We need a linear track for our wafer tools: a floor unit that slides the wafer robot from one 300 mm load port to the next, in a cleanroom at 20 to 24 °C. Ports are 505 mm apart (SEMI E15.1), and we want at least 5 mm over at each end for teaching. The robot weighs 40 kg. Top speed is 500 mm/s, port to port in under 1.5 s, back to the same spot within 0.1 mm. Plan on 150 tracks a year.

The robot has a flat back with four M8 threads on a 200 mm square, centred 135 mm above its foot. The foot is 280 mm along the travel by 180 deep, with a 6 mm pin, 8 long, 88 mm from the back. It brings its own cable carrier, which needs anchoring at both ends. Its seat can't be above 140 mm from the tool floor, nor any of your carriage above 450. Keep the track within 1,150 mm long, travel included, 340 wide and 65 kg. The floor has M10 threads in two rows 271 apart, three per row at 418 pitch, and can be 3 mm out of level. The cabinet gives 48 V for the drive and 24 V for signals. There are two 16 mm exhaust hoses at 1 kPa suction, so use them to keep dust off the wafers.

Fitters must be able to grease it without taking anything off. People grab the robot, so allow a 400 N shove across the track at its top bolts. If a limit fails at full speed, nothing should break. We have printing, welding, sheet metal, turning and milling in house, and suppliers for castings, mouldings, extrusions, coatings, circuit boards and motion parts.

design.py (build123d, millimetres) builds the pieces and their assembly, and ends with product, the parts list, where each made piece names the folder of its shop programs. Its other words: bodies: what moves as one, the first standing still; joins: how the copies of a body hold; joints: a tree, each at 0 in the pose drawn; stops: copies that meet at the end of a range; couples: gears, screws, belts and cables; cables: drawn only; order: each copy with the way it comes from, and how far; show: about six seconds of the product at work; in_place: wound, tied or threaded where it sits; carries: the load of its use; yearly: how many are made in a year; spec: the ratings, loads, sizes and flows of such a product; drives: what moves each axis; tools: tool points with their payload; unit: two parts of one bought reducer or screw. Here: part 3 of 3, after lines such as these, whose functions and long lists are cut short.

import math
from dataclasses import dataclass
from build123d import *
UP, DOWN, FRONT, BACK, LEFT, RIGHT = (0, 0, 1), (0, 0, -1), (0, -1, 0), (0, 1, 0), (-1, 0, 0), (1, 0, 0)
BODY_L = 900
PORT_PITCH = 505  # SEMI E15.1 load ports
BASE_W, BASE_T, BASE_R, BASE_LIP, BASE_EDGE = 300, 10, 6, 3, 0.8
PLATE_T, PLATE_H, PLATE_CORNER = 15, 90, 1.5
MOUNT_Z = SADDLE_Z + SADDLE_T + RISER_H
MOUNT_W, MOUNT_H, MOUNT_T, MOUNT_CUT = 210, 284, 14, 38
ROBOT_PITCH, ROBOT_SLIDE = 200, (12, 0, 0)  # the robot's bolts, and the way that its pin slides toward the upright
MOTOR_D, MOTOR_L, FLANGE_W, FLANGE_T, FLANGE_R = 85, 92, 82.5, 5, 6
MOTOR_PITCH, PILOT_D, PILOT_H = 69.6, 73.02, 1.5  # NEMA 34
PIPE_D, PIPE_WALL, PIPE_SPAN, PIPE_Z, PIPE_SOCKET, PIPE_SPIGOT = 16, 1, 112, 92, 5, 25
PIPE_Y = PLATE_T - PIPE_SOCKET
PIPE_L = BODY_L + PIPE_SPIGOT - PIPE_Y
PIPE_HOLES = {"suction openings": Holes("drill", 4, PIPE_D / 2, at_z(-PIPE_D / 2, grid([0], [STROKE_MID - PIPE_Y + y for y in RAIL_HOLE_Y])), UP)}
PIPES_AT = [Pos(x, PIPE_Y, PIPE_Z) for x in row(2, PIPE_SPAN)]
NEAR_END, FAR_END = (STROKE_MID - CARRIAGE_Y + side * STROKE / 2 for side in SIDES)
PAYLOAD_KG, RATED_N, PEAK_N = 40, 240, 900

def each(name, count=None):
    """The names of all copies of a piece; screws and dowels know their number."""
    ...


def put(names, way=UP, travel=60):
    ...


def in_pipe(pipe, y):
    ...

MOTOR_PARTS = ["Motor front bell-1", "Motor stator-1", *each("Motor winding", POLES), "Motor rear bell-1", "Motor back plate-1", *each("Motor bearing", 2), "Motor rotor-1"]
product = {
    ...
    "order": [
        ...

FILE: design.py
        {"group": "motor end", "steps": [
            {"put": ["Motor plate-1"]},
            put(["Power receptacle-1", "Power contacts-1"], FRONT), put(["Signal receptacle-1", "Signal contacts-1"], FRONT),
            put(each("Receptacle screw", 8), FRONT),
            put(each("Board spacer", 4), BACK), put("@board", BACK), put(each("Board screw"), BACK),
            put(each("Signal clip", 2), BACK), put(each("Clip screw")[4:], BACK), put("Signal plug-1", BACK),
            put("Earth washer-2", BACK), put("Earth lug-2", BACK), put("Earth screw-2", BACK),
        ]},
        put("@motor end", FRONT), put(each("Plate bolt")[:2], FRONT),
        {"put": each("Sensor plug", 3), "path": [[0, 10, 0], [80, 0, 0]]},
        # The clamp screws come in the coupling and are only tightened here
        # The washers of motor and cover screws come captive on them
        put(MOTOR_PARTS, FRONT), put(each("Motor washer", 2), FRONT, 120), put(each("Motor screw"), FRONT, 120), put(each("Clamp screw"), LEFT, 140),
        {"put": ["Grommet-1"], "path": [[0, 18, 0], [0, 0, 90]]}, {"put": ["Motor plug-1"], "path": [[0, -8, 0], [0, 0, 90]]},
        {"put": ["Cable tie-1"], "in_place": "tied"},
        put("Far plate-1", BACK), put(each("Plate bolt")[2:], BACK), put(each("Suction pipe", 2), BACK, PIPE_L),
        put("Centre cover-1"), put("Left cover-1", LEFT, 80), put("Right cover-1", RIGHT, 80),
        put(each("Top washer", 6)), put(each("Top screw", 6)),
        put(each("Side washer", 10)[:6], LEFT), put(each("Side screw", 10)[:6], LEFT), put(each("Side washer", 10)[6:], RIGHT), put(each("Side screw", 10)[6:], RIGHT),
        {"group": "mount", "steps": [
            {"put": ["Mount upright-1"]}, put(["Front cheek-1", "Rear cheek-1"], RIGHT), put(each("Cheek screw"), LEFT),
            put(each("Wall dowel"), DOWN), put("Mount floor-1", DOWN), put(each("Wall screw"), DOWN),
        ]},
        put("@mount"), put(each("Floor screw"), UP, 320),
        put(each("Jack nut", 12)), put(each("Jack screw")),  # each nut is run onto its screw first
    ],
    "show": [
        {"move": {"X": NEAR_END}, "seconds": 0.9},
        {"move": {"X": NEAR_END + PORT_PITCH}, "seconds": 1.8},
        {"move": {"X": NEAR_END + PORT_PITCH}, "seconds": 0.6},
        {"move": {"X": NEAR_END}, "seconds": 1.8},
        {"move": {"X": 0}, "seconds": 0.9},
    ],
    "spec": {
        "size": [BASE_W, MOTOR_L + BODY_L + PIPE_SPIGOT, MOUNT_Z + MOUNT_H],
        "grams": 50000,
        "volts": 48,
        "mates": [["Motor plate-1", f"holes {MOTOR_PITCH}"], ["Mount upright-1", f"holes {ROBOT_PITCH}"]],
        "flows": [{"of": "air", "in": in_pipe(pipe, PIPE_HOLES["suction openings"].points[0][1]), "out": in_pipe(pipe, BODY_L - PLATE_T / 2 - PIPE_Y), "bore": 12} for pipe in PIPES_AT],
        "loads": [{"joint": "X", "newtons": PEAK_N}],
    },
}
